**Full-body spinner combat robot, 100 kg class**

**Who and why**
- A volunteer team fights in televised arena contests.
- It needs a robot whose whole outer shell spins, so that armour and weapon share one weight allowance.
- One robot a year.

**Targets**
- Ready to fight: 100 kg at most, the class limit.
- Passes a 1 m arena gate, weapon included.
- Weapon: at least 10 kJ stored within 10 s of starting.
- Drive speed: at least 14 km/h.
- Motors: 24 V, 7.6 kW in all. Peak torque 55 N m at the weapon and 33 N m at each driven wheel.
- A match lasts 3 minutes.
- Survives a 40 g sideways knock and fights on.
- Crosses floor seams 5 mm high.

**Safety rules**
- Weapon at rest within 60 s of losing power or radio.
- A marshal in gloves can cut power to every drive from outside, wherever the weapon has stopped.
- The weapon can be locked for handling.
- A lamp outside shows when power is on.

**Must work with**
- The team's 40 MHz radio, with a 400 mm whip aerial.
- The team's 24 V, 10 A charger, which has an XT60 plug. Charging happens in the pits with the robot closed and its drives dead.

**Environment**
- Steel floor, flying swarf, hard landings.
- Repairs between matches with hand tools.

**Cost and making**
- Materials and bought parts: £4,000 at most.
- Built by a small machine and sheet-metal shop.
- Its lathe swings 280 mm and takes 300 mm of length.
- No budget for moulds or dies.

## Design

**What a match does to the robot**

1. **Loads.** A 40 g knock on 100 kg is 39 kN at the rim. Full grip on two tyres at a friction of 0.9 is about 880 N, or 33 N m per 150 mm wheel. The weapon's 10 kJ has to come from rim speed, because the class limit rules out more mass.

**Where the kilograms go**

2. **A heavy rim under a light cone.** The rim is 800 mm across, 63.5 mm high and 12.7 mm thick. It weighs 15.7 kg and gives 2.4 of the shell's 4.6 kg m². The same mass as a flat disc would give half that. Cutters bring the swept circle to 880 mm. A 900 mm shell would still pass the gate, but rim and sheet would grow by 4 to 5 kg, which the class limit doesn't leave.

3. **Shell materials.** As a rough built-in beam between two inner stops, 412 mm apart along the rim, it yields at 8σZ/L. That is 12 kN in S355 and about 40 kN in 450 HB wear steel, so it is wear steel. Against 39 kN that leaves nothing for rib holes and butt weld, so the rim's true load has to be worked out. Above it stand a 1.9 mm steel skirt and a 3 mm aluminium cone at 47 degrees. Both are spun, so they are round and leave no corner to catch. Screws hold the skirt and ribs to the rim, so the upper shell comes off a damaged rim.

4. **Four cutters on shoulders.** The impact's push goes into a welded seat, and the screws only resist the cutter's tilting. The contact is 15 × 38 mm, which bears 190 kN at 333 MPa. Two M12 screws hold each cutter, so it changes quickly.

**A mast that stands still**

5. **Central bearings, not rollers at the rim.** Rollers need a rim that stays round, and this one moves 4 mm in a knock. The shell turns instead on two taper roller bearings, 50 × 90 mm and 130 mm apart, on a fixed mast.

6. **The mast passes right through the shell.** A short mast under a closed cap would be lighter. But the metal shell would screen the aerial, and the power link would need a hatch that might stop out of reach. The hollow mast carries link, lamp and aerial to the top, and no wire crosses a turning joint. It is 575 mm long and the lathe takes 300 mm, so post, spindle and top tube are separate pieces.

7. **Stops share the knock.** Six HDPE blocks stand 4 mm inside the rim and start to bear at about 22 g. Until then the mast drags some 59 kg of chassis along: 59 × 22 × 9.81 = 12.7 kN. At the weld between post and spindle, 134 mm above the rim's middle, that is 1.7 kN m, or 159 MPa on a section modulus of 10.7 cm³. At the spindle's lower shoulder it is 2.7 kN m on 11 cm³: 243 MPa, or some 560 in the notch, against a yield of about 650. The lower bearing sees 12.7 × 351/130 = 34 kN, against a static rating of about 90 kN.

8. **A clamped shell root.** At the crown the same force has a lever of 365 mm, or 4.6 kN m. Thin sheet can't carry that at a bolt circle. A 12 mm cap and a 12 mm crown therefore clamp the cone's flat top out to its knee, and six ribs run from the crown to the rim.

**Spinning it up and stopping it**

9. **Two motors with V-belts.** Gears or chain would pass a hit back to the motors, while belts slip. Two 2.8 kW motors on opposite sides of the mast cancel each other's belt pull. The large pulley has a pitch diameter of 272 mm, 278.6 mm over all, just inside the lathe's swing. With 68 mm on the motors the ratio is 4:1. A mean 46 N m brings 4.6 kg m² to 700 rpm and 12 kJ in 7 to 8 s.

10. **Electric braking.** A changeover contactor drops the motors onto a 500 W resistor when radio or power is lost. This adds no brake disc. From 980 rpm and 24 kJ the estimate is 45 s to rest.

**Driving under a spinning skirt**

11. **Two wheels and two sprung balls.** Four driven wheels would add another 14 kg of drives. Two wheels on the centre line carry the weight. Ball supports 285 mm ahead and behind hang 2.2 mm off the floor, on springs preloaded to 19.5 N/mm × 14 mm = 273 N. The wheels overhang their bearings, so a landing on both puts 0.88 kN per g on each axle's outer bearing and 0.39 kN on the inner one. A 6204 ball bearing, rated at 6.55 kN static, would dent on the outside at about 7 g. An NUP 204 roller bearing of the same size is rated at about 22 kN, and its flanges also hold the axle endways. A lip seal on a steel spacer keeps swarf out of it.

12. **7:1 in two gear stages.** In one stage, an 18-tooth pinion of module 1.5 would need a 189 mm gear, larger than the wheel. The stages are 24:63 and 18:48. A 1 kW motor at 4,000 rpm gives 2.4 N m, so the wheel gets about 16 N m lasting. At 85 A it reaches about 33 N m.

13. **A box for a chassis.** A 7.94 mm base and a 9.53 mm deck are joined by two 15.9 mm bulkheads, which also carry gearboxes, wheel motors and controllers. The deck steadies the mast 158 mm above the base.

**Power and the marshal's hand**

14. **Lead-acid batteries.** Two 12 V, 17 Ah batteries weigh 12 kg. Lithium would be lighter, but the price aim decides. If half the capacity is usable at this rate, a 3-minute match can draw 170 A on average.

15. **Link, charging and lock.** The link's loop opens 28 mm for a gloved finger. The charge socket faces down through the base and is fed ahead of the link, so the robot charges closed and dead. A steel pin through cap, crown, pulley and deck locks the shell in one of six positions.

**Making one robot**
- Cone, skirt and rim flange: spun. Each fastener row is drilled through both sheets while they are clamped, since spun sheet strays by a millimetre. At 740 to 800 mm across they exceed the shop's lathe, so a spinner has to be found and the team asked about the cost of formers.
- Rim: laser-cut strip, rolled and butt-welded with preheat. It is tapped after the seats are welded on.
- Hub, pulleys, cap, crown, mast post, spindle, top tube, mast head and locking pin: turned, all within 280 × 300 mm.
- Base, deck, ribs and battery trays: laser-cut, and folded where needed.
- Bulkheads and gear cases: milled, with the bearing seats and dowels of each piece in one set-up.
- Gears: hobbed and case-hardened.
- Axles, and the guides and pistons of the ball supports: turned.
- Battery straps: bent from flat bar. Electronics box, lid and pennant: polycarbonate sheet, folded hot.
- Cutters, their seats and the bump blocks: milled. The cutters are then hardened, and ground on the raked face.
- Bought: motors, wheels, bearings, seals, belts, ball castors, controllers, contactor, batteries, link and radio.

**Cables**
- 25 mm² for the main and shell circuits, 10 mm² for the wheels.
- Two heavy leads run up the 25.4 mm mast bore, with the lamp and aerial leads beside them.
- P-clips hold the series lead, a minus lead and the thin loom.

**Assembly and service**
1. Bolt the welded mast to the base and screw in the top tube. Draw the leads down as the mast head goes on.
2. Fit ball supports, bump blocks and power parts.
3. Build each wheel drive aside, bolt it down and fit its wheel.
4. Fit trays and electronics box, then lower the deck with the shell motors hung under it.
5. Lower the hub, set the bearings with the locknut and tension the belts.
6. Load, hook and strap the batteries.
7. Lower the finished shell onto eight studs and a dowel. Add aerial, pennant and link.

For service, eight nuts free the shell once link, pennant and locking pin are out. Each wheel then draws off outward within its slot in the base, and lifts out.

**Check against the brief**

The model that follows still lacks the second link with its lamp, and the stud covers, asked for below, and that holds up its release.
- 100 kg: to be tested. The estimate is just under, without the locking pin, and there is no reserve.
- 1 m gate: met, 880 mm.
- 10 kJ in 10 s: to be tested; 12 kJ in 7 to 8 s expected.
- 14 km/h: to be tested; 16 km/h at rated motor speed.
- 24 V and 7.6 kW: met, 2 × 2.8 + 2 × 1 kW.
- 55 and 33 N m: to be tested at 125 A and 85 A per motor.
- 3-minute match: to be tested. At the 420 A peak the batteries lose 6.3 V, and the 250 A fuse passes that only briefly. Both that time and the match's mean current are to be worked out.
- 40 g: to be tested. A full bite at top speed can exceed it; cutters, mast and hub bearings are then inspected. That bite's load and the mast's share above 22 g must be worked out before release.
- 5 mm seams: to be tested. Resting on a ball, the rim's edge is 8.9 mm up. With the centre of mass about 130 mm up, full braking puts N = 0.9 × (981 − N) × 130/285 = 286 N on a ball. That is just over its preload, so the rim keeps about 8 mm, less what squashed tyres and pitching take.
- 60 s stop: to be tested; 45 s expected, if drag is 3.5 N m. With less, the resistor may need fewer ohms.
- Power cut: met with the robot upright, missed upside down. There it leans on the mast head, and has to be tipped first. Nobody should tip it live, so a second link, in series with the first, has to go into the underside of the base. The base is only 19 mm off the floor, so a plug and pull loop that lie within it have to be worked out, with a way for the 25 mm² leads. Its weight must be saved elsewhere.
- Lock: met; the motors' 55 N m bends the pin at 97 MPa between pulley and deck.
- Lamp: met upright. Upside down it points at the floor, so the second link needs one beside it. Fed through the control board, the mast's lamp would go dark with a blown board fuse or a tripped control breaker while the main circuit is live. It is therefore fed straight from the power posts. A 2.2 kΩ resistor at the plus post gives it 10 mA, and lets no more than 12 mA into its thin lead if that is shorted.
- Radio: to be tested for range.
- Charging: met, XT60 behind a 15 A breaker.
- Swarf: missed so far; bearings are sealed, but base windows let it reach live studs. Those need covers, which aren't in the model yet, and whose weight must be saved elsewhere.
- Hand-tool repairs: met; two screws free a cutter, eight nuts the shell, and then one screw a wheel.
- £4,000: not costed; that has to come before release. Lead-acid batteries, brushed motors, stock plate and standard bearings serve it.
- Other weak spots: the robot can't right itself, and the team has to be asked whether it must. A landing above about 16 g on both wheels, or 8 g on one, can dent the axles' inner ball bearings, as 6.55/0.39 = 16.8. At 16 g on both, each axle bends under 490 N × 16 × 39 mm = 306 N m, or 390 MPa, against a yield of about 650 MPa for tempered 42CrMo4. The arena brings hard landings, and how hard isn't known and has to be asked. Above 16 g on both wheels, or 8 g on one, the inner bearings must be rollers too.

design.py (build123d, millimetres) builds the pieces and their assembly, and ends with product, the parts list, where each made piece names the folder of its shop programs. Its other words: bodies: what moves as one, the first standing still; joins: how the copies of a body hold; joints: a tree, each at 0 in the pose drawn; stops: copies that meet at the end of a range; couples: gears, screws, belts and cables; followers: pushed along until they touch; rolls: how it runs on the floor; springs: their two ends; cables: drawn only; order: each copy with the way it comes from, and how far; show: about six seconds of the product at work; along: threaded on before the wire is fixed; yearly: how many are made in a year; spec: the ratings, loads, sizes and flows of such a product; drives: what moves each axis; tools: tool points with their payload; tolerances: datums, sizes and fits that matter, by piece. Part 1 of 4:

FILE: design.py
"""A full-body spinner combat robot of the 100 kg class. It drives toward -y; its left wheel is at +x."""

import math

from build123d import *


# Duty
#   Shell: 4.6 kg m2; 700 rpm after 7 s at 250 A, 980 rpm and 24 kJ at the top.
#   Brake: the resistor takes 17 kJ of the 25 it is rated for, and with 3.5 N m of drag from seals, bearings and belts the shell stands after 45 s.
#   Wheels: 16 km/h, and 33 N m each at skid.
#   Mast, top tube, deck and battery holders bear a knock of 40 g within 0.6 of their yield, notches apart. The shell's root stays elastic, as the bump blocks share the load from 22 g.
#   The rim is of wear steel, and springs back clear of the bump blocks after such a knock.
#   A cutter's shoulder bears 190 kN. After a full bite at top speed, cutters, mast and hub bearings are inspected.
#   With harness and paint, and without its locking pin, it weighs just under 100 kg.

UP = (Align.CENTER, Align.CENTER, Align.MIN)
DOWN = (Align.CENTER, Align.CENTER, Align.MAX)
PITCH = {3: 0.5, 4: 0.7, 5: 0.8, 6: 1, 8: 1.25, 10: 1.5, 12: 1.75}  # ISO 261 coarse
TAP_DRILL = {3: 2.5, 4: 3.3, 5: 4.2, 6: 5, 8: 6.8, 10: 8.5, 12: 10.2}
CLEAR = {3: 3.4, 4: 4.5, 5: 5.5, 6: 6.6, 8: 9, 10: 11, 12: 13.5}  # ISO 273 medium
SINK = {6: 13.5, 8: 18}  # countersinks for ISO 10642
KEYWAY = {4: (2.5, 1.8), 5: (3, 2.3), 6: (3.5, 2.8)}  # DIN 6885: depth in the shaft and in the hub, by key width
KEYWAY_CORNER = 0.5
DRILL_POINT = 118
LEAD_IN = 0.5
EDGE_BREAK, SHEET_BREAK = 0.3, 0.2  # on cut edges that a hand or a lead meets, machined and spun


def polar(radius, angle, centre=(0, 0)):
    return centre[0] + radius * math.cos(math.radians(angle)), centre[1] + radius * math.sin(math.radians(angle))


def circle_of(diameter, count, first=0, centre=(0, 0)):
    return [polar(diameter / 2, first + 360 * k / count, centre) for k in range(count)]


def up_slope(point, angle, run, lift=0):
    """From a point (r, z) of a cone's side: run up the slope, and lift out square to it."""
    return polar(lift, 90 - angle, polar(run, 180 - angle, point))


def both_sides(points):
    """The chassis repeats after half a turn about the mast."""
    return [(side * x, side * y) for side in (1, -1) for x, y in points]


# Shell. Sheet, plate and bar are in inch stock sizes.
SHELL_D = 800
RIM_Z = 12  # above the floor
RIM_H = 63.5
RIM_T = 12.7  # as thick as the class's weight allows
RIM_TOP = RIM_Z + RIM_H
RIM_INSIDE = SHELL_D / 2 - RIM_T
BAND_R = 379  # the skirt's upright band
SHOULDER_Z = 146  # where the band meets the cone
STEP_ANGLE = 45
CONE_ANGLE = 47
CONE_SLOPE = math.tan(math.radians(CONE_ANGLE))
CONE_Z = 421  # underside of the cone's flat top, on the crown
CONE_T, CONE_BEND, CONE_HOLE = 3.04, 6, 112
CONE_SETBACK = 15  # its edge, up the slope from the shoulder
SKIRT_T, SKIRT_BEND, SKIRT_LAP, SKIRT_LIP = 1.9, 4, 42, 6
RIM_FLANGE_T, RIM_FLANGE_BEND, RIM_FLANGE_RUN, RIM_FLANGE_LIP = 2.66, 7, 33, 7
RIM_FLANGE_FOOT = (396, 0)  # its inner edge on top of the rim
# Spun sheet strays by a millimetre, so each row of holes is drilled through its two pieces while they are clamped together.
ROW_COUNT, ROW_FIRST = 60, 3  # both rows of fasteners
RIVET_D, RIVET_GRIP, RIVET_HOLE = 6, 5, 6.2
RIVET_RUN = 28  # up the slope from the shoulder
SKIRT_SCREW_RUN = 21  # up the step from its edge
SKIRT_NUT_STAND = 0.05  # a flat nut bridges the hollow face
CAP_D, CAP_T, CAP_LAND = 244.5, 12, 1.5
CAP_Z = CONE_Z + CONE_T
TOP_Z = CAP_Z + CAP_T
SPIGOT_D = 110
STUD_CIRCLE, STUD_COUNT, STUD_FIRST = 150, 8, 22.5
STUDS = circle_of(STUD_CIRCLE, STUD_COUNT, STUD_FIRST)
# Crown and cap clamp the cone's flat top out to its knee, and carry the shell's tilting moment to the hub.
CROWN_T, CROWN_SLOPE_H, CROWN_PLAY, CROWN_BORE = 12, 4, 0.15, 110.5
CROWN_Z = CONE_Z - CROWN_T
CROWN_SCREW_R, CROWN_SCREW_COUNT, CROWN_SCREW_FIRST = 102, 12, 15
CROWN_SCREWS = circle_of(2 * CROWN_SCREW_R, CROWN_SCREW_COUNT, CROWN_SCREW_FIRST)
# A dowel in the hub lets the shell on in one position only, with its lock hole over one of the pulley's.
HUB_DOWEL_AT, HUB_DOWEL_D, HUB_DOWEL_L, HUB_DOWEL_OUT = polar(STUD_CIRCLE / 2, 90), 8, 20, 10
LOCK_R, LOCK_ANGLE, LOCK_HOLE = 100, -90, 13.5
LOCK_AT = polar(LOCK_R, LOCK_ANGLE)
LOCK_HOLES, LOCK_GUIDE = circle_of(2 * LOCK_R, 6, LOCK_ANGLE), 13  # in pulley and deck; the crown's hole guides the pin
LOCK_D, LOCK_PROUD = 12.7, 26
LOCK_BELOW, LOCK_LIFT = 264, 300  # under its clip, and how far it is drawn
CLIP_GROOVE, CLIP_D, CLIP_T = 10, 20, 1.2  # DIN 6799
# A ball plunger in the crown drops into a cove of the pin once that is right home, and keeps it in when the robot is turned over.
CATCH_Z, COVE_R, COVE_DEPTH = CONE_Z - 7, 3, 0.75
CATCH_D, CATCH_L, CATCH_BALL, CATCH_STROKE = 6, 15, 3.5, 1
CATCH_IN = CATCH_STROKE - (LOCK_GUIDE - LOCK_D) / 2 - COVE_DEPTH
EYE_T, EYE_H, EYE_HOLE, EYE_Z = 4, 11, 4.5, LOCK_PROUD - 4.5  # the pin's flat end, for a ring that takes a finger or a lanyard
# The pull ring, a split key ring
SPLIT_RING_D = 30  # outer diameter
SPLIT_RING_WIRE = 2.2  # wire width, across the ring
SPLIT_RING_T = 1.5  # thickness of one turn
SPLIT_RING_THICK = 3.04  # thickness of both turns
SPLIT_RING_STEP = 40  # arc over which the wire steps across

# The inner faces of the three spun pieces, as (r, z) from the clamped face outward.
CONE_SHOULDER = (BAND_R, SHOULDER_Z - CONE_Z)
CONE_KNEE = BAND_R - (CONE_Z - SHOULDER_Z) / CONE_SLOPE
CONE_LINE = [(CONE_HOLE / 2, 0), (CONE_KNEE, 0), up_slope(CONE_SHOULDER, CONE_ANGLE, CONE_SETBACK)]
SKIRT_TOP = up_slope((BAND_R, 0), CONE_ANGLE, SKIRT_LAP, -SKIRT_T)
SKIRT_EDGE = up_slope((RIM_FLANGE_FOOT[0], RIM_TOP - SHOULDER_Z), STEP_ANGLE, 0, RIM_FLANGE_T)
BAND_INSIDE = BAND_R - SKIRT_T
SKIRT_LINE = [(SKIRT_TOP[0] - SKIRT_LIP, SKIRT_TOP[1]), SKIRT_TOP, (BAND_INSIDE, SKIRT_TOP[1] - (BAND_INSIDE - SKIRT_TOP[0]) * CONE_SLOPE),
              (BAND_INSIDE, SKIRT_EDGE[1] + (SKIRT_EDGE[0] - BAND_INSIDE) * math.tan(math.radians(STEP_ANGLE))), SKIRT_EDGE]
RIM_FLANGE_TOP = up_slope(RIM_FLANGE_FOOT, STEP_ANGLE, RIM_FLANGE_RUN)
RIM_FLANGE_LINE = [(RIM_FLANGE_TOP[0] - RIM_FLANGE_LIP, RIM_FLANGE_TOP[1]), RIM_FLANGE_TOP, RIM_FLANGE_FOOT]

# Cutters, leading anticlockwise; sizes are along the rim, then radial
CUTTER_ANGLES = [30 + 90 * k for k in range(4)]
SWEPT_D = 880
SEAT_R, SEAT_L, SEAT_H = 404, 80, 50
SEAT_STOP, SEAT_STOP_H, SEAT_RELIEF = 28, 18, 3  # the shoulder behind the cutter
CUTTER_H, CUTTER_HEEL, CUTTER_HOOK, CUTTER_LAND, CUTTER_CHAMFER = 38, 22, 12, 0.5, 3
CUTTER_BOLTS, CUTTER_GRIP, CUTTER_CBORE, CUTTER_FILLET = (-22.5, 22.5), 13, 20, 0.8  # screws of class 12.9, whose tips stay inside the rim
CUTTER_TIP = (SEAT_L / 2 + CUTTER_HOOK, math.sqrt((SWEPT_D / 2) ** 2 - (SEAT_L / 2 + CUTTER_HOOK) ** 2) - SEAT_R)

# Ribs, from every other screw of the crown to the rim
RIB_COUNT = 6
RIB_ANGLES = [CROWN_SCREW_FIRST + 360 * k / RIB_COUNT for k in range(RIB_COUNT)]
RIB_T, RIB_BEND, RIB_DEPTH, RIB_OFFSET, RIB_TAB = 3.04, 3.5, 18, 15, 10
RIB_TOP, RIB_NECK, RIB_KNEE = (92, 126), 145, 358  # radii
RIB_FOOT, RIB_FOOT_SCREWS, RIB_ANKLE = (50, 75), (56.5, 68.5), 10  # heights above the floor; the rim meets the floor before a foot meets a bump block
RIB_FOOT_R = math.sqrt(RIM_INSIDE ** 2 - (RIB_OFFSET - RIB_BEND) ** 2)
RIB_THREAD = 8.2

# Hub, on two taper roller bearings 30210 (ISO 355)
TAPER_BORE, TAPER_OD, TAPER_T, TAPER_CONE_W, TAPER_CUP_W, TAPER_CORNER = 50, 90, 21.75, 20, 17, 1.5
TAPER_ROLLER, TAPER_ROLLERS, TAPER_ANGLE, TAPER_LEAN, TAPER_APEX, TAPER_REACH = 9.4, 20, 16, 14.12, -128, 143.5
BEARING_Z, BEARING_SPAN = 254, 130  # underside of the lower bearing, and on to the upper one
SEAL_D, SEAL_W, SEAL_GAP = 60, 8, 3  # DIN 3760
HUB_Z, HUB_D, HUB_BORE = 238, 102, 83
HUB_FOOT_D, HUB_FOOT_H, HUB_WAIST = 124, 24, 48
HUB_FLANGE_D, HUB_FLANGE_T = 176, 14
SPIGOT_PLAY, CUP_SEAT, CONE_SEAT = 0.06, TAPER_OD - 0.05, TAPER_BORE - 0.01  # the turning cups are tight; the cones slide on h6, so that the locknut can set them
HUB_H, HUB_SEAT = TOP_Z - HUB_Z, CROWN_Z - HUB_Z
LOWER_CUP, UPPER_CUP = BEARING_Z + TAPER_T - HUB_Z, BEARING_Z + BEARING_SPAN - HUB_Z
PULLEY_SCREWS, PULLEY_THREAD = circle_of(107, 6), 14
# Turned pieces are lists of corners from the bottom up: diameter, height, and a chamfer where there is one.
HUB_OUTSIDE = [(HUB_FOOT_D, 0, 1), (HUB_FOOT_D, HUB_FOOT_H), (HUB_D, HUB_WAIST), (HUB_D, HUB_SEAT - HUB_FLANGE_T, 3), (HUB_FLANGE_D, HUB_SEAT - HUB_FLANGE_T, 1),
               (HUB_FLANGE_D, HUB_SEAT, 1), (SPIGOT_D - SPIGOT_PLAY, HUB_SEAT), (SPIGOT_D - SPIGOT_PLAY, HUB_H, 1)]
HUB_INSIDE = [(CUP_SEAT, 0, 1), (CUP_SEAT, LOWER_CUP), (HUB_BORE, LOWER_CUP), (HUB_BORE, UPPER_CUP), (CUP_SEAT, UPPER_CUP), (CUP_SEAT, HUB_H, 1)]
CAP_OUTSIDE = [(CAP_D, 0), (CAP_D, CAP_LAND), (CAP_D - 2 * (CAP_T - CAP_LAND) / CONE_SLOPE, CAP_T)]
CAP_INSIDE = [(SPIGOT_D, 0, 1), (SPIGOT_D, CAP_T, LEAD_IN)]
CROWN_KNEE_D = 2 * (CONE_KNEE - CROWN_PLAY)
CROWN_D = CROWN_KNEE_D + 2 * CROWN_SLOPE_H / CONE_SLOPE
CROWN_OUTSIDE = [(CROWN_D, 0, LEAD_IN), (CROWN_D, CROWN_T - CROWN_SLOPE_H), (CROWN_KNEE_D, CROWN_T)]
CROWN_INSIDE = [(CROWN_BORE, 0, 1), (CROWN_BORE, CROWN_T, LEAD_IN)]
LOCK_OUTSIDE = [(LOCK_D - 4, -LOCK_BELOW), (LOCK_D, 4 - LOCK_BELOW), (LOCK_D, -0.1), (CLIP_GROOVE, -0.1), (CLIP_GROOVE, CLIP_T), (LOCK_D, CLIP_T), (LOCK_D, LOCK_PROUD, 1)]

# Belt drive, 4:1, with grooves of section A (ISO 4183)
SHELL_PITCH_D = 272  # 280 would pass the lathe's swing
MOTOR_PITCH_D = 68
BELT_W, BELT_H, BELT_ABOVE = 13, 8, 3.3
GROOVE_DEPTH, GROOVE_ANGLE, SMALL_GROOVE_ANGLE, GROOVES = 12, 38, 34, (10, 25)
PULLEY_W, PULLEY_WEB, PULLEY_RECESS, PULLEY_BORE, PULLEY_SPIGOT = 35, 8, 242, 70, 4
PULLEY_WINDOWS, PULLEY_WINDOW_D = circle_of(176, 6), 50
MAGNET_R, MAGNET_D, MAGNET_H, MAGNET_HOLE = 127, 6, 3, 6.1
MAGNETS = circle_of(2 * MAGNET_R, 2)
PULLEY_Z = HUB_Z - PULLEY_W
SHELL_PULLEY_D, MOTOR_PULLEY_D = SHELL_PITCH_D + 2 * BELT_ABOVE, MOTOR_PITCH_D + 2 * BELT_ABOVE
MOTOR_PULLEY_RIM, MOTOR_PULLEY_HUB, MOTOR_PULLEY_SCREW = 20, 40, 28
SHELL_MOTOR_R, SHELL_MOTOR_ANGLE = 190, -45
BELT_FIT, BELT_TAKE_UP = 12, 20  # a motor slides in to take its belt, and out for a belt up to 3.5% longer
SHELL_MOTOR = dict(d=110, length=150, boss=40, shaft=16, reach=53, key=5, key_l=25, key_z=36, screw=8, holes=circle_of(90, 4, 45), armature=74, studs=(-50, -80), stud_way=-90)
SHELL_PULLEY_OUTSIDE = [(SHELL_PULLEY_D, 0, LEAD_IN), (SHELL_PULLEY_D, PULLEY_W, LEAD_IN), (CUP_SEAT - SPIGOT_PLAY, PULLEY_W), (CUP_SEAT - SPIGOT_PLAY, PULLEY_W + PULLEY_SPIGOT, LEAD_IN)]
SHELL_PULLEY_INSIDE = [(PULLEY_RECESS, 0, LEAD_IN), (PULLEY_RECESS, PULLEY_W - PULLEY_WEB, 3), (PULLEY_BORE, PULLEY_W - PULLEY_WEB), (PULLEY_BORE, PULLEY_W + PULLEY_SPIGOT)]
MOTOR_PULLEY_OUTSIDE = [(MOTOR_PULLEY_D, 0, LEAD_IN), (MOTOR_PULLEY_D, MOTOR_PULLEY_RIM, LEAD_IN), (MOTOR_PULLEY_HUB, MOTOR_PULLEY_RIM), (MOTOR_PULLEY_HUB, PULLEY_W, LEAD_IN)]
MOTOR_PULLEY_INSIDE = [(SHELL_MOTOR["shaft"], 0, LEAD_IN), (SHELL_MOTOR["shaft"], PULLEY_W, LEAD_IN)]

# Base
BASE_D, BASE_T, BASE_TOP = 700, 7.94, 27
BASE_Z = BASE_TOP - BASE_T
WHEEL_SLOT_X, WHEEL_SLOT, WINDOW_CORNER = 243, (150, 132), 10  # long enough to draw the wheel off its axle
BASE_VENT_D, BASE_BAY = 96, (140, 50)  # under each shell motor and each battery
BASE_WINDOWS = [((120, -250), 84), ((194, -206), 56), ((250, -140), 84), ((110, 272), 64)]
BLOCK_ANGLES = [60 * k for k in range(6)]
# The blocks catch the rim after 4 mm; each bears on the base's edge with its heel.
BLOCK_FROM, BLOCK_TO, BLOCK_W, BLOCK_T, BLOCK_CORNERS = 322, 383, 60, 6, (4, 15)
BLOCK_SCREWS = [(336, -17), (336, 17)]
EDGING_ARC, EDGING_H, EDGING_IN, EDGING_OUT = 46, 16, 12, 8
EDGING_ANGLES = [a + 180 / len(BLOCK_ANGLES) for a in BLOCK_ANGLES]
# Each ball support is sprung: it gives from 280 N, and the rim meets the floor before it bottoms.
SUPPORT_Y, SUPPORT_Z, SUPPORT_TRAVEL = 285, 16, 10  # the ball hangs 2 off the floor, so that squashed or worn tyres still carry the weight
SUPPORT_BALL, SUPPORT_CUP, SUPPORT_UP, SUPPORT_OUT, SUPPORT_RIM, SUPPORT_RIM_T, SUPPORT_LIP = 30, 45, 23, 13.8, 55, 2.8, 3.6
PISTON_D, PISTON_H, PISTON_BOSS_D, PISTON_BOSS_H, PISTON_PLAY, PISTON_PRESS = 56, 29, 27, 6, 0.2, 0.03
SPRING_D, SPRING_WIRE, SPRING_COILS, SPRING_L, SPRING_FREE = 36, 4, 4, 40, 54
STEM_D, STEM_L, STEM_HEAD, STEM_THREAD, STEM_NECK = 8, 40, (13, 5.5, 4), 11, (4.6, 2.6)  # a shoulder screw ISO 7379
GUIDE_D, GUIDE_PLAY, GUIDE_FLANGE_D, GUIDE_FLANGE_T, GUIDE_TOP_D = 64, 0.3, 90, 5, 48
SUPPORT_SCREWS = circle_of(77, 3, 90)
PISTON_TOP = PISTON_H + PISTON_BOSS_H
GUIDE_STOP, GUIDE_ROOF, GUIDE_H = (SUPPORT_Z - BASE_Z + z for z in (PISTON_H + SUPPORT_TRAVEL, PISTON_H + SPRING_L, PISTON_TOP + STEM_L))
PISTON_OUTSIDE = [(PISTON_D - PISTON_PLAY, 0, EDGE_BREAK), (PISTON_D - PISTON_PLAY, PISTON_H, 1), (PISTON_BOSS_D, PISTON_H), (PISTON_BOSS_D, PISTON_TOP, 1)]
PISTON_INSIDE = [(SUPPORT_CUP - PISTON_PRESS, 0, LEAD_IN), (SUPPORT_CUP - PISTON_PRESS, SUPPORT_UP + 0.5), (6, SUPPORT_UP + 0.5), (6, PISTON_TOP)]
GUIDE_OUTSIDE = [(GUIDE_D - GUIDE_PLAY, 0, LEAD_IN), (GUIDE_D - GUIDE_PLAY, BASE_T), (GUIDE_FLANGE_D, BASE_T), (GUIDE_FLANGE_D, BASE_T + GUIDE_FLANGE_T), (GUIDE_D, BASE_T + GUIDE_FLANGE_T),
                 (GUIDE_D, GUIDE_STOP + 4), (GUIDE_TOP_D, GUIDE_STOP + 12), (GUIDE_TOP_D, GUIDE_H, 1)]
GUIDE_INSIDE = [(PISTON_D, 0, LEAD_IN), (PISTON_D, GUIDE_STOP), (SPRING_D + 2, GUIDE_STOP), (SPRING_D + 2, GUIDE_ROOF), (STEM_D + PISTON_PLAY, GUIDE_ROOF), (STEM_D + PISTON_PLAY, GUIDE_H)]

# Mast. The lathe takes 300 mm, so post, spindle and top tube are pieces of their own
FOOT_D, FOOT_T, FOOT_SCREWS = 180, 6.35, circle_of(150, 8, 22.5)
POST_D, POST_WALL, POST_PILOT, POST_TOP, POST_HOLE = 60.325, 4.76, 6, 178, 60.6
POST_Z = BASE_TOP - POST_PILOT
WELD_ROOT_D, WELD_BEVEL = 52, 2.5  # post and spindle meet in a V that is welded right through, with the spindle's pilot as backing
POST_L, POST_BORE = POST_TOP - POST_Z, POST_D - 2 * POST_WALL
POST_OUTSIDE, POST_INSIDE = [(POST_D, 0, LEAD_IN), (POST_D, POST_L - WELD_BEVEL), (WELD_ROOT_D, POST_L)], [(POST_BORE, 0, LEAD_IN), (POST_BORE, POST_L)]
POST_WINDOW_D, POST_WINDOW_Z, POST_WINDOW_ANGLES = 25, 82, (-45, 135)
GROMMET_WALL, GROMMET_GROOVE = 2, 9.5
GUSSET_T, GUSSET_L, GUSSET_H, GUSSET_NOSE, GUSSET_SNIPE, GUSSET_COUNT = 4.76, 52, 110, 8, 8, 4
SPINDLE_Z, SPINDLE_TOP, SPINDLE_BAR, SPINDLE_BORE = 170, 468, 63.5, 25.4
SPINDLE_PILOT_D, SPINDLE_WAIST, SPINDLE_SEAT, SPINDLE_HOLLOW = 50.5, 48, 24, (40, 56, 70)
NUT_Z, NUT_D, NUT_FACE_D, NUT_H, NUT_SLOT = 453, 70, 61, 11, (6, 2.5)  # KM10
TAB_WASHER_D, TAB_WASHER_T, TAB_W, TAB_FLOOR = 74, 1.25, 6, 22.3  # MB10
MAST_PITCH, THREAD_RELIEF, RELIEF_DEPTH = 1.5, 4, 1.2
UNDERCUT_D, UNDERCUT_L, UNDERCUT_R = CONE_SEAT - 0.6, 4, 1.2  # at the spindle's shoulder, DIN 509 E
SOCKET_D, SOCKET_PILOT, SOCKET_THREAD, SOCKET_DEPTH = 40, 30, 36, 50  # a plain bore takes the top tube's bending, and M36 x 1.5 under it holds it in
SPINDLE_L, SPINDLE_SHOULDER = SPINDLE_TOP - SPINDLE_Z, BEARING_Z - SPINDLE_Z
SPINDLE_THREAD = NUT_Z - 2 - SPINDLE_Z
SPINDLE_OUTSIDE = [(SPINDLE_PILOT_D, 0, 1), (SPINDLE_PILOT_D, POST_TOP - SPINDLE_Z), (WELD_ROOT_D, POST_TOP - SPINDLE_Z), (SEAL_D, POST_TOP - SPINDLE_Z + WELD_BEVEL),
                   (SEAL_D, SPINDLE_SHOULDER - SEAL_GAP), (SEAL_D - 2, SPINDLE_SHOULDER), (UNDERCUT_D, SPINDLE_SHOULDER), (UNDERCUT_D, SPINDLE_SHOULDER + UNDERCUT_L - 1),
                   (CONE_SEAT, SPINDLE_SHOULDER + UNDERCUT_L), (CONE_SEAT, SPINDLE_SHOULDER + SPINDLE_SEAT), (SPINDLE_WAIST, SPINDLE_SHOULDER + SPINDLE_SEAT + 3),
                   (SPINDLE_WAIST, SPINDLE_SHOULDER + BEARING_SPAN - 3), (CONE_SEAT, SPINDLE_SHOULDER + BEARING_SPAN), (CONE_SEAT, SPINDLE_THREAD - THREAD_RELIEF),
                   (TAPER_BORE, SPINDLE_THREAD), (TAPER_BORE, SPINDLE_L, 1)]
SPINDLE_INSIDE = [(SPINDLE_HOLLOW[0], 0, 1), SPINDLE_HOLLOW[:2], (SPINDLE_BORE, SPINDLE_HOLLOW[2]), (SPINDLE_BORE, SPINDLE_L - SOCKET_DEPTH, 2), (SOCKET_THREAD, SPINDLE_L - SOCKET_DEPTH),
                  (SOCKET_THREAD, SPINDLE_L - SOCKET_PILOT), (SOCKET_D, SPINDLE_L - SOCKET_PILOT), (SOCKET_D, SPINDLE_L, LEAD_IN)]
SLEEVE_Z = BEARING_Z + BEARING_SPAN + TAPER_T
SLEEVE_L, SLEEVE_BORE = NUT_Z - SLEEVE_Z, TAPER_BORE + 0.1
SLEEVE_OUTSIDE = [(SEAL_D - 2, 0), (SEAL_D, SEAL_GAP), (SEAL_D, SLEEVE_L, LEAD_IN)]
SLEEVE_INSIDE = [(SLEEVE_BORE, 0, LEAD_IN), (SLEEVE_BORE, SLEEVE_L, LEAD_IN)]
TUBE_D, TUBE_TOP = 44.45, 596
TUBE_BORE, TUBE_FLARE, TUBE_PILOT, TUBE_FOOT, TUBE_PLAY, TUBE_FILLET = 35, (36, 46), 28, 44, 0.06, 0.8
TUBE_L = TUBE_TOP - SPINDLE_TOP
HEAD_D, HEAD_H, HEAD_PLAY = 38, 32, 0.15
HEAD_SCREW_ANGLE, HEAD_SCREW_Z, HEAD_THREAD = 150, 4, 7.5
HEAD_Z = TUBE_TOP - HEAD_H
TUBE_OUTSIDE = [(SOCKET_THREAD, -TUBE_FOOT, 1), (SOCKET_THREAD, -TUBE_PILOT), (SOCKET_D - TUBE_PLAY, -TUBE_PILOT, LEAD_IN), (SOCKET_D - TUBE_PLAY, 0), (TUBE_D, 0), (TUBE_D, TUBE_L, LEAD_IN)]
TUBE_INSIDE = [(SPINDLE_BORE, -TUBE_FOOT, 1), (SPINDLE_BORE, TUBE_FLARE[0]), (TUBE_BORE, TUBE_FLARE[1]), (TUBE_BORE, TUBE_L - HEAD_H), (HEAD_D, TUBE_L - HEAD_H), (HEAD_D, TUBE_L, LEAD_IN)]
HEAD_OUTSIDE = [(HEAD_D - HEAD_PLAY, 0, LEAD_IN), (HEAD_D - HEAD_PLAY, HEAD_H, LEAD_IN)]
LINK_L, LINK_W, LINK_PLAY, LINK_PIN, LINK_PIN_L, LINK_POLES = 28, 14, 0.2, 10, 14, (-7, 7)
LINK_SOCKET_H, LINK_H, LINK_SUNK, LINK_BARREL, LINK_BARREL_L, LINK_WAY = 18, 10, 6, 11.5, 14, 12  # the leads are crimped into two sleeved barrels
LINK_LOOP, LINK_CORD, LINK_LOOP_AT = 28, 5, (-8, 25)  # the pull loop's opening takes a gloved finger or a hook, ahead of the aerial
LAMP_X, LAMP_SEAT, LAMP_SUNK, LAMP_WAY = -12, 6, 6, 4
AERIAL_AT, AERIAL_L, AERIAL_D, AERIAL_LEAN = (12, 6), 400, 3, 14
AERIAL_FOOT, AERIAL_FOOT_L, AERIAL_HOLE, AERIAL_BEND = 6, 20, 6.1, 120
PENNANT_L, PENNANT_H, PENNANT_Z = 210, 100, 526
PENNANT_T, PENNANT_BEND, PENNANT_OFFSET, PENNANT_TAB, PENNANT_TIP, PENNANT_SCREWS = 1.5, 2, 9, 7, 6, (-35, 35)

# Wheel drives, 7:1. Each is laid out on its bulkhead's outer face: x along the floor, y up from the axle, z outboard.
WHEEL_X, WHEEL_D, WHEEL_W, WHEEL_RIM_D, WHEEL_HUB_D, WHEEL_WEB = 240, 150, 50, 120, 40, 10
AXLE_Z = WHEEL_D / 2
GEARBOX_X, GEAR_LINE = 158, 30
FIRST_MODULE, PINION_TEETH, LAY_GEAR_TEETH = 1, 24, 63
SECOND_MODULE, LAYSHAFT_TEETH, AXLE_GEAR_TEETH = 1.5, 18, 48
PRESSURE_ANGLE, BACKLASH = 20, 0.08
LAY_AT = polar(SECOND_MODULE * (LAYSHAFT_TEETH + AXLE_GEAR_TEETH) / 2, GEAR_LINE)
PINION_AT = polar(FIRST_MODULE * (PINION_TEETH + LAY_GEAR_TEETH) / 2, GEAR_LINE, LAY_AT)
LAY_TURN = GEAR_LINE + 180 / LAYSHAFT_TEETH  # the turns that put each tooth in its gap
PINION_TURN = GEAR_LINE + 180 / PINION_TEETH - (LAY_TURN - GEAR_LINE) * LAY_GEAR_TEETH / PINION_TEETH
WHEEL_MOTOR = dict(d=80, length=120, boss=30, shaft=12, reach=34, key=4, key_l=16, key_z=24, screw=6, holes=circle_of(64, 3), armature=52, studs=(-70, -95), stud_way=180 - GEAR_LINE)
AXLE_BEARING, LAY_BEARING = (20, 28.6, 47, 14), (12, 17.1, 28, 8)  # 6204 and 6001: bore, inner ring, outside, width
AXLE_RELIEF, LAY_RELIEF, END_PLAY = 36, 22, 0.4
# Landings load the outer axle bearing most, so it is a roller bearing NUP 204, which is as large as a 6204.
ROLLER_RACE, ROLLER_FLANGES, ROLLER_FLANGE_W, ROLLER_PLAY = 26.5, (29.7, 38.9), 2.2, 0.1
AXLE_SEAL_D, AXLE_SEAL_W, AXLE_SEAL_BOSS = 35, 4, (44, 55)  # its lip runs on the wheel spacer; the boss's diameter and height
PINION_Z, PINION_W, PINION_HUB_D, PINION_HUB_L = 1, 16, 21, 10
LAY_GEAR_Z, LAY_GEAR_W, LAY_GEAR_BORE, LAY_KEY = 2, 14, 15, (5, 12)
AXLE_GEAR_Z, AXLE_GEAR_W, AXLE_GEAR_KEY, WHEEL_KEY = 18, 16, (6, 14), (6, 32)
GEAR_ROOM, GEAR_GAP, CASE_TOP, CASE_H, CASE_CORNER, CASE_BOSSES = 36, 2, 40, 53, 8, (60, 40)
CASE_SCREWS, CASE_DOWELS = [(-37, -37), (37, -37), (89, 70), (30, 68)], [(-37, 37), (100, 29)]
DOWEL_D, DOWEL_L, DOWEL_DEPTH, DOWEL_FIT = 6, 16, 10, 0.02
AXLE_D, AXLE_COLLAR_D, AXLE_COLLAR_Z, AXLE_THREAD, PRESS, SLIDE = 20, 26, 1, 21, 0.03, 0.03
AXLE_JOURNAL, LAY_JOURNAL = AXLE_BEARING[0] + 0.01, LAY_BEARING[0] + 0.01  # k6 and m6
SHIM_D, LAY_COLLAR_D, END_WASHER_D, END_WASHER_T = 28, 16, 32, 4.76
SPACER_Z, WHEEL_Z = GEAR_ROOM + AXLE_BEARING[3], WHEEL_X - WHEEL_W / 2 - GEARBOX_X
AXLE_END, AXLE_GEAR_TOP, LAY_GEAR_TOP = WHEEL_Z + WHEEL_W - 1, AXLE_GEAR_Z + AXLE_GEAR_W, LAY_GEAR_Z + LAY_GEAR_W
AXLE_KEYS = [(*AXLE_GEAR_KEY, AXLE_GEAR_Z + AXLE_GEAR_W / 2), (*WHEEL_KEY, WHEEL_Z + WHEEL_W / 2)]
LAY_KEY_Z = LAY_GEAR_Z + LAY_GEAR_W / 2 - 0.5
AXLE_OUTSIDE = [(AXLE_JOURNAL, AXLE_COLLAR_Z - AXLE_BEARING[3], 1), (AXLE_JOURNAL, AXLE_COLLAR_Z), (AXLE_COLLAR_D, AXLE_COLLAR_Z), (AXLE_COLLAR_D, AXLE_GEAR_Z), (AXLE_D + PRESS, AXLE_GEAR_Z),
                (AXLE_D + PRESS, AXLE_GEAR_TOP), (AXLE_JOURNAL, AXLE_GEAR_TOP + 1), (AXLE_JOURNAL, SPACER_Z), (AXLE_D - SLIDE, SPACER_Z + 1), (AXLE_D - SLIDE, AXLE_END, 1)]
LAYSHAFT_D = SECOND_MODULE * (LAYSHAFT_TEETH + 2)
LAYSHAFT_OUTSIDE = [(LAY_JOURNAL, -LAY_BEARING[3], LEAD_IN), (LAY_JOURNAL, 0), (LAY_GEAR_BORE + PRESS, 0, 0.3), (LAY_GEAR_BORE + PRESS, LAY_GEAR_TOP), (LAYSHAFT_D, LAY_GEAR_TOP),
                    (LAYSHAFT_D, GEAR_ROOM - 1), (LAY_COLLAR_D, GEAR_ROOM - 1), (LAY_COLLAR_D, GEAR_ROOM), (LAY_JOURNAL, GEAR_ROOM), (LAY_JOURNAL, GEAR_ROOM + LAY_BEARING[3], LEAD_IN)]
SPACER_OUTSIDE = [(SHIM_D, 0, 0.3), (SHIM_D, WHEEL_Z - SPACER_Z, 0.3)]
SPACER_INSIDE = [(AXLE_D + 0.1, 0, 0.3), (AXLE_D + 0.1, WHEEL_Z - SPACER_Z, 0.3)]
GEAR_POCKETS = [((0, 0), SECOND_MODULE * (AXLE_GEAR_TEETH + 2) + 2 * GEAR_GAP), (LAY_AT, FIRST_MODULE * (LAY_GEAR_TEETH + 2) + 2 * GEAR_GAP), (PINION_AT, FIRST_MODULE * (PINION_TEETH + 2) + 2 * GEAR_GAP)]
BULKHEAD_T, BULKHEAD_FROM, BULKHEAD_TO, BULKHEAD_SCREWS, BULKHEAD_THREAD = 15.875, -62, 125, (-52, 55, 113), 19
BULKHEAD_WINDOWS, BULKHEAD_CORNER = [((-15, 76), (50, 40)), ((85, -18), (38, 34))], 10
BULKHEAD_SEATS = [((0, 0), AXLE_BEARING[2], AXLE_BEARING[3] - AXLE_COLLAR_Z + END_PLAY, AXLE_RELIEF), (LAY_AT, LAY_BEARING[2], LAY_BEARING[3] + END_PLAY, LAY_RELIEF)]
# The motor's three screws stand clear of the layshaft gear, and the case covers the two inner ones.
WHEEL_MOTOR_SCREWS = [polar(y, GEAR_LINE + 90, polar(x, GEAR_LINE, PINION_AT)) for x, y in WHEEL_MOTOR["holes"]]
MOTOR_CBORE, MOTOR_PILOT = (11, 6.5), WHEEL_MOTOR["boss"]
CONTROLLER_AT, CONTROLLER, CONTROLLER_EARS, FLANGE_T = (-15, 72), (58, 56, 30), 34, 4
CONTROLLER_SCREWS = [(CONTROLLER_AT[0] + side * CONTROLLER_EARS, CONTROLLER_AT[1]) for side in (1, -1)]
BULKHEAD_FEET = both_sides([(GEARBOX_X - BULKHEAD_T / 2, y) for y in BULKHEAD_SCREWS])

# Deck
DECK_Z, DECK_T, DECK_SIZE, DECK_CORNER, DECK_HOLE = 185, 9.53, (324, 250), 12, 60.3
DECK_LOBE, DECK_FORK = 66, (68, 96)  # round each motor; the fork's reach and width
# The windows keep off the locking pin's track, so that the pin can drop into a lock hole only.
DECK_WINDOWS, DECK_SPOKE, DECK_NOTCH = (44, 83), 22, (138, 82)  # their inner and outer radius; the notch's corner beside the bulkhead
DECK_TOP = DECK_Z + DECK_T
SENSOR_AT, SENSOR_D, SENSOR_PITCH, SENSOR_L, SENSOR_GAP = polar(MAGNET_R, 85), 8, 1, 30, 2

# Batteries and electrics
BATTERY_AT, BATTERY = (30, 198), (181, 76, 167)
TERMINAL, TERMINAL_Y = (22, 18, 16), -29  # the notch at two corners; they face the mast, and the strap comes off away from them
TRAY_T, TRAY_BEND, TRAY_SIDE, TRAY_PLAY = 1.52, 2, 28, 0.4
STRAP_T, STRAP_BEND, STRAP_W, STRAP_FOOT, STRAP_SCREW_X, STRAP_PLAY = 4.76, 8.7, 31.75, 121, 111, 1.5
PAD_T, FLOOR_PAD = 3, (170, 68)
TOP_PAD, TOP_PAD_X, PAD_SQUEEZED = (20, 30, 5), 76, 4  # a battery of another height takes pads from another sheet
BATTERY_Z = BASE_TOP + TRAY_T + PAD_T
STRAP_H = PAD_T + BATTERY[2] + PAD_SQUEEZED
STRAP_SCREWS = both_sides([(BATTERY_AT[0] + side * STRAP_SCREW_X, BATTERY_AT[1]) for side in (1, -1)])
# A hook holds the top of each battery against a tongue of the deck.
HOOK_T, HOOK_BEND, HOOK_W, HOOK_LIP, HOOK_PLAY = 2.28, 2.3, 100, 20, 0.6
HOOK_FROM, HOOK_HOLES, HOOK_SPACER_D, HOOK_SPACER_L = -53, [(-25, -46), (25, -46)], 10, 5
HOOK_Z, HOOK_REACH = DECK_TOP + HOOK_SPACER_L, BATTERY[1] / 2 + HOOK_PLAY
HOOK_SCREWS = both_sides([(BATTERY_AT[0] + x, BATTERY_AT[1] + y) for x, y in HOOK_HOLES])
# Where each power part stands: place, turn, and half the distance between its two M5 screws
CONTACTOR_AT, FUSE_AT, RESISTOR_AT = ((36, -124), 0, 31), ((-25, 122), 0, 40), ((-226, -170), -55, 88)
SHELL_CONTROLLER_AT, BREAKER_AT, CHARGE_BREAKER_AT = ((-70, -126), 0, 52), ((116, 32), 90, 22), ((52, 108), 0, 22)
POSTS_AT = [(at, 45, 21) for at in both_sides([(75, -75)])]  # plus, minus; open from above until the deck goes on
POWER_SCREWS = [polar(side * half, turn, at) for at, turn, half in (CONTACTOR_AT, FUSE_AT, RESISTOR_AT, SHELL_CONTROLLER_AT, BREAKER_AT, CHARGE_BREAKER_AT, *POSTS_AT) for side in (1, -1)]
CONTACTOR, CONTACTOR_STUDS, FUSE_HOLDER, FUSE_STUDS, RESISTOR, POST_H = (46, 40, 64), [(-15, 10), (0, -12), (15, 10)], (64, 26, 16), (-22, 22), (160, 60, 62), 62
SHELL_CONTROLLER, SHELL_CONTROLLER_STUDS, SHELL_CONTROLLER_SOCKET = (92, 58, 30), [(x, y) for y in (16, -16) for x in (30, -30)], (30, 0)
RESISTOR_FOOT_W, BREAKER, BREAKER_STUDS = 40, (31, 20, 16), (-8, 8)
# The charge socket (XT60) faces down through the base, so that the batteries are charged on the stand with the shell on and the link out.
CHARGE_AT, CHARGE_SOCKET, CHARGE_EARS, CHARGE_POLES, CHARGE_WINDOW = (-116, 20), (16, 14, 12), 12.5, (-3.6, 3.6), (17, 10)
CHARGE_SCREWS = [(CHARGE_AT[0] + side * CHARGE_EARS, CHARGE_AT[1]) for side in (1, -1)]
STUD_D, STUD_H, SIGNAL_SOCKET = 12, 14, (6, 10, 6)
CONTROLLER_STUDS, CONTROLLER_SOCKET, COIL_SOCKET_Z = [(x, y) for x in (-19, 19) for y in (-16, 16)], (19, 0), 30
BOX_AT, BOX, BOX_T, BOX_BEND, BOX_WINDOW = (200, 161), (104, 58, 38), 3, 3, (34, 18)
MOUNT_D, MOUNT_H, MOUNT_PLATE, MOUNT_STUD = 15, 15, 1.5, 10
MOUNTS = [(x, y) for x in (-26, 36) for y in (-12, 12)]
BOX_Z, LID_PLAY = BASE_TOP + MOUNT_H, 0.5
BOARD, BOARD_T, BOARD_X, BOARD_CORNER, BOARD_HOLE = (70, 50), 1.6, -9, 2, 3.2
BOARD_HOLES = [(x, y) for x in (-31, 31) for y in (-21, 21)]
BOARD_PLUGS = {"supply": (-30, 11, 90), "coil": (-30, 1, 90), "left": (-19, -20, 0), "right": (-7, -20, 0), "sensor": (5, -20, 0), "radio": (17, -20, 0), "shell": (30, 8, 90)}  # place and turn
# Each two-pole plug is of another series, so that none fits another's place: supply JST VH, coil JST XH. The three-pole ones are JST XH with one pin-out.
BOARD_PITCH = {"supply": 3.96}
STANDOFFS, STANDOFF_AF, STANDOFF_L, PILLAR_L, PILLAR_STUD = [(BOARD_X + x, y) for x, y in BOARD_HOLES], 5.5, 10, 25, 6
BOARD_Z = BOX_Z + BOX_T + STANDOFF_L
LID_Z = BOARD_Z + BOARD_T + PILLAR_L
RECEIVER, RECEIVER_Z, RECEIVER_SOCKETS = (14, 40, 22), 12, (-12, 8)
BOX_MOUNTS = [(BOX_AT[0] + x, BOX_AT[1] + y) for x, y in MOUNTS]
MAIN_LEAD, WHEEL_LEAD, CHARGE_LEAD, THIN_LEAD, FINE_LEAD, SIGNAL_LEAD = 10.3, 6.5, 3.6, 1.7, 1.3, 3  # 25, 10, 2.5, 0.33 (AWG 22, for JST VH and XH) and 0.22 mm2 (AWG 24, for JST XH), and screened multicore
CABLE_BEND, POST_LUGS, MAST_LEAD_R, MAST_LEAD_OUT, MAST_LEAD_Z, PLUG_PITCH = 3.3, (27, 38, 49, 60), 7.5, 72, 76, 2.5
# Rubber-lined P-clips: two hold the series lead under the deck, one the minus lead on the base, and one the thin leads where they leave the box.
P_CLIP_W, P_CLIP_T, P_CLIP_LINER, P_CLIP_END, P_CLIP_HOLE = 12, 0.8, 1.5, 6, 5.3
P_CLIP_BEND, P_CLIP_WIDE, P_CLIP_LEGS = 1.5, 14.4, 1.8
LEAD_CLIP, LOOM_CLIP = (10, 13, 5.34, 285), (13, 14, 6.21, 290)  # bore, from its axis to the screw, and the straight and the arc of the liner
LEAD_CLIPS_AT, LOOM_CLIP_AT = [((62, 0), 0), ((50, -103), 0), ((-112, -40), 180)], ((96, 140), -90)  # place and turn
*DECK_CLIP_SCREWS, BASE_CLIP_SCREW = [polar(LEAD_CLIP[1], turn, at) for at, turn in LEAD_CLIPS_AT]
LOOM_CLIP_SCREW = polar(LOOM_CLIP[1], *LOOM_CLIP_AT[::-1])
LOOM = circle_of(9.8, 8) + circle_of(2.8, 1)  # the leads side by side in their clip

# Standard screws: head diameter, head height, key
CAP_HEADS = {4: (7, 4, 3), 5: (8.5, 5, 4), 6: (10, 6, 5), 8: (13, 8, 6), 10: (16, 10, 8), 12: (18, 12, 10)}  # ISO 4762
BUTTON_HEADS = {3: (5.7, 1.65, 2), 4: (7.6, 2.2, 2.5), 5: (9.5, 2.75, 3), 6: (10.5, 3.3, 4), 10: (17.5, 5.5, 6)}  # ISO 7380
SUNK_HEADS = {6: (13.44, 3.72, 4), 8: (17.92, 4.96, 5)}  # ISO 10642

WASHER_T = {4: 0.8, 8: 1.6, 10: 2}  # ISO 7089
SET_SCREW_L = {4: 4, 6: 10}  # ISO 4026


def chamfered(corners):
    """The points of a closed outline whose corners (x, y) or (x, y, chamfer) are given in order."""
    points = []
    for k, (x, y, *size) in enumerate(corners):
        for other in (corners[k - 1], corners[(k + 1) % len(corners)]) if size else ():
            share = size[0] / math.dist((x, y), other[:2])
            points.append((x + (other[0] - x) * share, y + (other[1] - y) * share))
        if not size:
            points.append((x, y))
    return points


def half_section(outside, inside=None):
    """The outline (r, z) that a turned piece is revolved from."""
    inside = inside or [(0, outside[0][1]), (0, outside[-1][1])]
    return chamfered([(d / 2, *rest) for d, *rest in outside + inside[::-1]])


def corner_of(sketch, x, y):
    return sketch.vertices().sort_by_distance((x, y, 0))[0]


def vee_groove(diameter, z, angle):
    floor = BELT_W / 2 - GROOVE_DEPTH * math.tan(math.radians(angle / 2))
    r = diameter / 2
    return [(r, z - BELT_W / 2), (r, z + BELT_W / 2), (r - GROOVE_DEPTH, z + floor), (r - GROOVE_DEPTH, z - floor)]


def sheet_section(line, thickness, radius, edge_break=0):
    """The section of a sheet that lies to the left of a line with rounded corners."""
    with BuildSketch() as section:
        with BuildLine():
            FilletPolyline(*line, radius=radius)
            offset(amount=thickness, side=Side.LEFT)
        make_face()
        if edge_break:
            chamfer([corner for end in (line[0], line[-1]) for corner in section.vertices().sort_by_distance((*end, 0))[:2]], edge_break)
    return section.sketch


def blind_hole(d, depth, pilot=None, pilot_depth=None):
    """The room of a drilled hole with its point, from z = 0 down; a thread of diameter d runs into a deeper pilot."""
    pilot, pilot_depth = pilot or d, pilot_depth or depth
    with BuildPart() as room:
        Cylinder(d / 2, depth, align=DOWN)
        Cylinder(pilot / 2, pilot_depth, align=DOWN)
        with Locations((0, 0, -pilot_depth)):
            Cone(0, pilot / 2, pilot / 2 / math.tan(math.radians(DRILL_POINT / 2)), align=DOWN)
    return room.part


def tapped_hole(d, depth):
    return blind_hole(d, depth, TAP_DRILL[d], depth + 2 * PITCH[d])


def key_place(shaft, width, z):
    """Where a key lies on a shaft along z: on the floor of its seat, facing +x."""
    return Pos(shaft / 2 - KEYWAY[width][0], 0, z) * Rot(0, 90, 0)


def key_seat(shaft, width, length, z):
    with BuildPart() as seat:
        with BuildSketch(key_place(shaft, width, z)):
            SlotOverall(length, width)
        extrude(amount=width)
    return seat.part


def keyed_bore(d, width, z0, z1):
    """The room of a bore with lead-ins and a keyway toward +x."""
    with BuildPart() as bore:
        with BuildSketch(Plane.XZ):
            Polygon((0, z0), (d / 2 + LEAD_IN, z0), (d / 2, z0 + LEAD_IN), (d / 2, z1 - LEAD_IN), (d / 2 + LEAD_IN, z1), (0, z1), align=None)
        revolve(axis=Axis.Z)
        with BuildSketch(Plane.XY.offset(z0)):
            RectangleRounded(d / 2 + KEYWAY[width][1], width, KEYWAY_CORNER, align=(Align.MIN, Align.CENTER))
        extrude(amount=z1 - z0)
    return bore.part


def gear_outline(module, teeth):
    """Involute teeth, one of them on +x."""
    pitch = module * teeth / 2
    base, tip, root = pitch * math.cos(math.radians(PRESSURE_ANGLE)), pitch + module, pitch - 1.25 * module

    def involute(r):
        pressure = math.acos(min(base / r, 1))
        return math.degrees(math.tan(pressure) - pressure)

    def half(r):
        return 90 / teeth - math.degrees(BACKLASH / 2 / pitch) + involute(pitch) - involute(r)

    start = max(base, root + 0.35 * module)
    flank = [(r, half(r)) for r in (start + (tip - start) * k / 4 for k in range(5))]
    foot = min(flank[0][1] + math.degrees(0.3 * module / root), 170 / teeth)
    with BuildSketch() as outline:
        with BuildLine():
            for middle in (360 * k / teeth for k in range(teeth)):
                for side in (-1, 1):
                    face = Spline(*[polar(r, middle + side * a) for r, a in flank])
                    TangentArc(face @ 0, polar(root, middle + side * foot), tangent=-(face % 0))
                ThreePointArc(polar(tip, middle - half(tip)), polar(tip, middle), polar(tip, middle + half(tip)))
                ThreePointArc(polar(root, middle + foot), polar(root, middle + 180 / teeth), polar(root, middle + 360 / teeth - foot))
        make_face()
    return outline.sketch


def row(point, angle):
    """The places of a row of fasteners round a cone, each with z pointing out of it."""
    return [Rot(0, 0, ROW_FIRST + 360 * k / ROW_COUNT) * Pos(point[0], 0, point[1]) * Rot(0, angle, 0) for k in range(ROW_COUNT)]

def radial(angle, r, z, across=0):
    """A place on an upright wall, with z pointing away from the axis."""
    return Rot(0, 0, angle) * Pos(r, across, z) * Rot(0, 90, 0)


CONE_RIVETS = row(up_slope(CONE_SHOULDER, CONE_ANGLE, RIVET_RUN, CONE_T), CONE_ANGLE)
SKIRT_RIVETS = row(up_slope((BAND_R, 0), CONE_ANGLE, RIVET_RUN), CONE_ANGLE)
SKIRT_SCREWS = row(up_slope(SKIRT_EDGE, STEP_ANGLE, SKIRT_SCREW_RUN, SKIRT_T), STEP_ANGLE)
RIM_FLANGE_SCREWS = row(up_slope(RIM_FLANGE_FOOT, STEP_ANGLE, SKIRT_SCREW_RUN, RIM_FLANGE_T), STEP_ANGLE)
SKIRT_NUTS = [place * Pos(0, 0, -RIM_FLANGE_T - SKIRT_NUT_STAND) * Rot(180, 0, 0) for place in RIM_FLANGE_SCREWS]
RIM_CUTTER_HOLES = [radial(a, SHELL_D / 2, RIM_H / 2, y) for a in CUTTER_ANGLES for y in CUTTER_BOLTS]
RIM_RIB_HOLES = [radial(a, RIB_FOOT_R, z - RIM_Z) * Rot(180, 0, 0) for a in RIB_ANGLES for z in RIB_FOOT_SCREWS]
BULKHEAD_EDGE_HOLES = [Pos(x, z - AXLE_Z, -BULKHEAD_T / 2) * Rot(turn, 0, 0) for z, turn in ((BASE_TOP, 90), (DECK_Z, -90)) for x in BULKHEAD_SCREWS]
TUBE_PENNANT_HOLES = [radial(90, TUBE_D / 2, PENNANT_Z + z - SPINDLE_TOP) for z in PENNANT_SCREWS]
TUBE_HEAD_HOLE = radial(HEAD_SCREW_ANGLE, TUBE_D / 2, TUBE_L - HEAD_H + HEAD_SCREW_Z)
CATCH_HOLE = radial(LOCK_ANGLE, CROWN_D / 2, CATCH_Z - CROWN_Z)
EYE = Pos(0, EYE_T / 2, EYE_Z) * Rot(-90, 0, 0)
HEAD_SCREW_HOLE = radial(HEAD_SCREW_ANGLE, (HEAD_D - HEAD_PLAY) / 2, HEAD_SCREW_Z)
POST_WINDOWS = [radial(a, POST_D / 2, POST_WINDOW_Z - POST_Z) for a in POST_WINDOW_ANGLES]
SIDES = [Rot(0, 0, 0), Rot(0, 0, 180)]
SHELL_MOTORS = [side * Rot(0, 0, SHELL_MOTOR_ANGLE) * Pos(SHELL_MOTOR_R, 0) for side in SIDES]
SHELL_MOTOR_SCREWS = SHELL_MOTOR["holes"]
BASE_THREADS = {3: CHARGE_SCREWS, 4: BOX_MOUNTS, 5: POWER_SCREWS + [LOOM_CLIP_SCREW, BASE_CLIP_SCREW] + both_sides([(x, y + SUPPORT_Y) for x, y in SUPPORT_SCREWS]),
                6: STRAP_SCREWS + [polar(y, a + 90, polar(x, a)) for a in BLOCK_ANGLES for x, y in BLOCK_SCREWS]}


# Shell

def make_cone():
    with BuildPart() as cone:
        revolve(Plane.XZ * sheet_section(CONE_LINE, CONE_T, CONE_BEND, SHEET_BREAK), axis=Axis.Z)
        with Locations(*CONE_RIVETS):
            Hole(RIVET_HOLE / 2, 2 * CONE_T)
        with Locations(*STUDS):
            Hole(CLEAR[10] / 2, 2 * CONE_T)
        with Locations(*CROWN_SCREWS):
            Hole(CLEAR[8] / 2, 2 * CONE_T)
        with Locations(LOCK_AT):
            Hole(LOCK_HOLE / 2, 2 * CONE_T)
    return cone.part


def make_skirt():
    with BuildPart() as skirt:
        revolve(Plane.XZ * sheet_section(SKIRT_LINE, SKIRT_T, SKIRT_BEND, SHEET_BREAK), axis=Axis.Z)
        with Locations(*SKIRT_RIVETS):
            Hole(RIVET_HOLE / 2, SKIRT_T + 1)
        with Locations(*SKIRT_SCREWS):
            Hole(CLEAR[6] / 2, SKIRT_T + 1)
    return skirt.part


def make_rim_flange():
    with BuildPart() as flange:
        revolve(Plane.XZ * sheet_section(RIM_FLANGE_LINE, RIM_FLANGE_T, RIM_FLANGE_BEND), axis=Axis.Z)
        with Locations(*RIM_FLANGE_SCREWS):
            Hole(CLEAR[6] / 2, RIM_FLANGE_T + 1)
    return flange.part


def make_rim_ring():
    rib_hole = tapped_hole(5, RIB_THREAD)
    with BuildPart() as ring:
        with BuildSketch():
            Circle(SHELL_D / 2)
            Circle(RIM_INSIDE, mode=Mode.SUBTRACT)
        extrude(amount=RIM_H)
        chamfer(ring.edges().filter_by(GeomType.CIRCLE), EDGE_BREAK)
        with Locations(*RIM_CUTTER_HOLES):
            Hole(12 / 2, RIM_T + 3)
        with Locations(*RIM_RIB_HOLES):
            add(rib_hole, mode=Mode.SUBTRACT)
    return ring.part


def seat_outline():
    """Along the rim and outward from the seat's face; the back is hollowed to the rim."""
    back, front, deep = -SEAT_L / 2 - SEAT_STOP, SEAT_L / 2, SEAT_STOP_H
    with BuildSketch() as outline:
        Polygon((back, -deep), (front, -deep), (front, 0), (-front, 0), (-front, deep), (back, deep), align=None)
        with Locations((0, -SEAT_R)):
            Circle(SHELL_D / 2, mode=Mode.SUBTRACT)
        fillet(outline.vertices().sort_by_distance((-front, 0, 0))[0], SEAT_RELIEF)
        chamfer(outline.vertices().sort_by_distance((back, deep, 0))[0], SEAT_STOP / 2)
    return outline.sketch


def make_cutter_seat():
    with BuildPart() as seat:
        extrude(Plane.YZ * seat_outline(), amount=SEAT_H / 2, both=True)
        with Locations(*[(0, y) for y in CUTTER_BOLTS]):
            Hole(CLEAR[12] / 2)
    return seat.part


def cutter_outline(stock=0):
    """The raked face and the back meet in the cutting edge; stock lies on the raked face until it is ground."""
    front, (y, z) = SEAT_L / 2, CUTTER_TIP
    with BuildSketch() as outline:
        Polygon(*chamfered([(-front, 0, CUTTER_CHAMFER), (front + stock, 0), (y + stock, z), (y - CUTTER_LAND, z), (-front, CUTTER_HEEL, CUTTER_CHAMFER)]), align=None)
    return outline.sketch


def make_cutter():
    with BuildPart() as cutter:
        extrude(Plane.YZ * cutter_outline(), amount=CUTTER_H / 2, both=True)
        with Locations(*[(0, y, CUTTER_TIP[1]) for y in CUTTER_BOLTS]):
            CounterBoreHole(CLEAR[12] / 2, CUTTER_CBORE / 2, CUTTER_TIP[1] - CUTTER_GRIP)
        fillet([edge for edge in cutter.edges().filter_by(GeomType.CIRCLE) if math.isclose(edge.radius, CUTTER_CBORE / 2)], CUTTER_FILLET)
    return cutter.part


def make_cap():
    with BuildPart() as cap:
        with BuildSketch(Plane.XZ):
            Polygon(*half_section(CAP_OUTSIDE, CAP_INSIDE), align=None)
        revolve(axis=Axis.Z)
        with Locations(*STUDS):
            Hole(CLEAR[10] / 2)
        with Locations(LOCK_AT):
            Hole(LOCK_HOLE / 2)
        with Locations(*[(x, y, CAP_T) for x, y in CROWN_SCREWS]):
            CounterSinkHole(CLEAR[8] / 2, SINK[8] / 2, counter_sink_angle=90)
    return cap.part


def make_crown():
    with BuildPart() as crown:
        with BuildSketch(Plane.XZ) as section:
            Polygon(*half_section(CROWN_OUTSIDE, CROWN_INSIDE), align=None)
            fillet(corner_of(section, CROWN_KNEE_D / 2, CROWN_T), CONE_BEND)
        revolve(axis=Axis.Z)
        with Locations(*STUDS):
            Hole(CLEAR[10] / 2)
        with Locations(*CROWN_SCREWS, HUB_DOWEL_AT):
            Hole(CLEAR[8] / 2)
        with Locations(LOCK_AT):
            Hole(LOCK_GUIDE / 2)
        with Locations(CATCH_HOLE):
            Hole(CATCH_D / 2, CROWN_D / 2 - LOCK_R)
    return crown.part


def rib_web():
    """The rib's flat web between its two bends, as (r, z) from the underside of the crown."""
    top, heel = -RIB_T - RIB_BEND, RIB_FOOT_R - RIB_T - RIB_BEND
    inner, outer = RIB_TOP
    low, high = (z - CROWN_Z for z in RIB_FOOT)
    across = RIB_DEPTH / math.sin(math.radians(CONE_ANGLE))

    def edge(r, inward=0):
        return r, top - (r + inward - outer) * CONE_SLOPE

    knees = [edge(RIB_KNEE), (RIB_KNEE, high + RIB_ANKLE), (RIB_KNEE - RIB_DEPTH, high), edge(RIB_KNEE - RIB_DEPTH, across), (RIB_KNEE, low), edge(RIB_NECK, across)]
    with BuildSketch() as web:
        Polygon((outer, top), (inner, top), knees[5], knees[3], knees[2], knees[4], (heel, low), (heel, high), knees[1], knees[0], align=None)
        fillet([web.vertices().sort_by_distance((*knee, 0))[0] for knee in knees], RIB_ANKLE)
    return web.sketch


def bent_tab(thickness, radius, leg):
    """The section of a tab folded through 90 degrees: the web ends at the origin, inner face on x = 0, and the tab runs toward +x."""
    with BuildSketch() as tab:
        with Locations((radius, 0)):
            Circle(radius + thickness)
            Circle(radius, mode=Mode.SUBTRACT)
            Rectangle(radius + thickness, radius + thickness, align=(Align.MAX, Align.MIN), mode=Mode.INTERSECT)
        with Locations((radius, radius)):
            Rectangle(leg - radius, thickness, align=(Align.MIN, Align.MIN))
    return tab.sketch
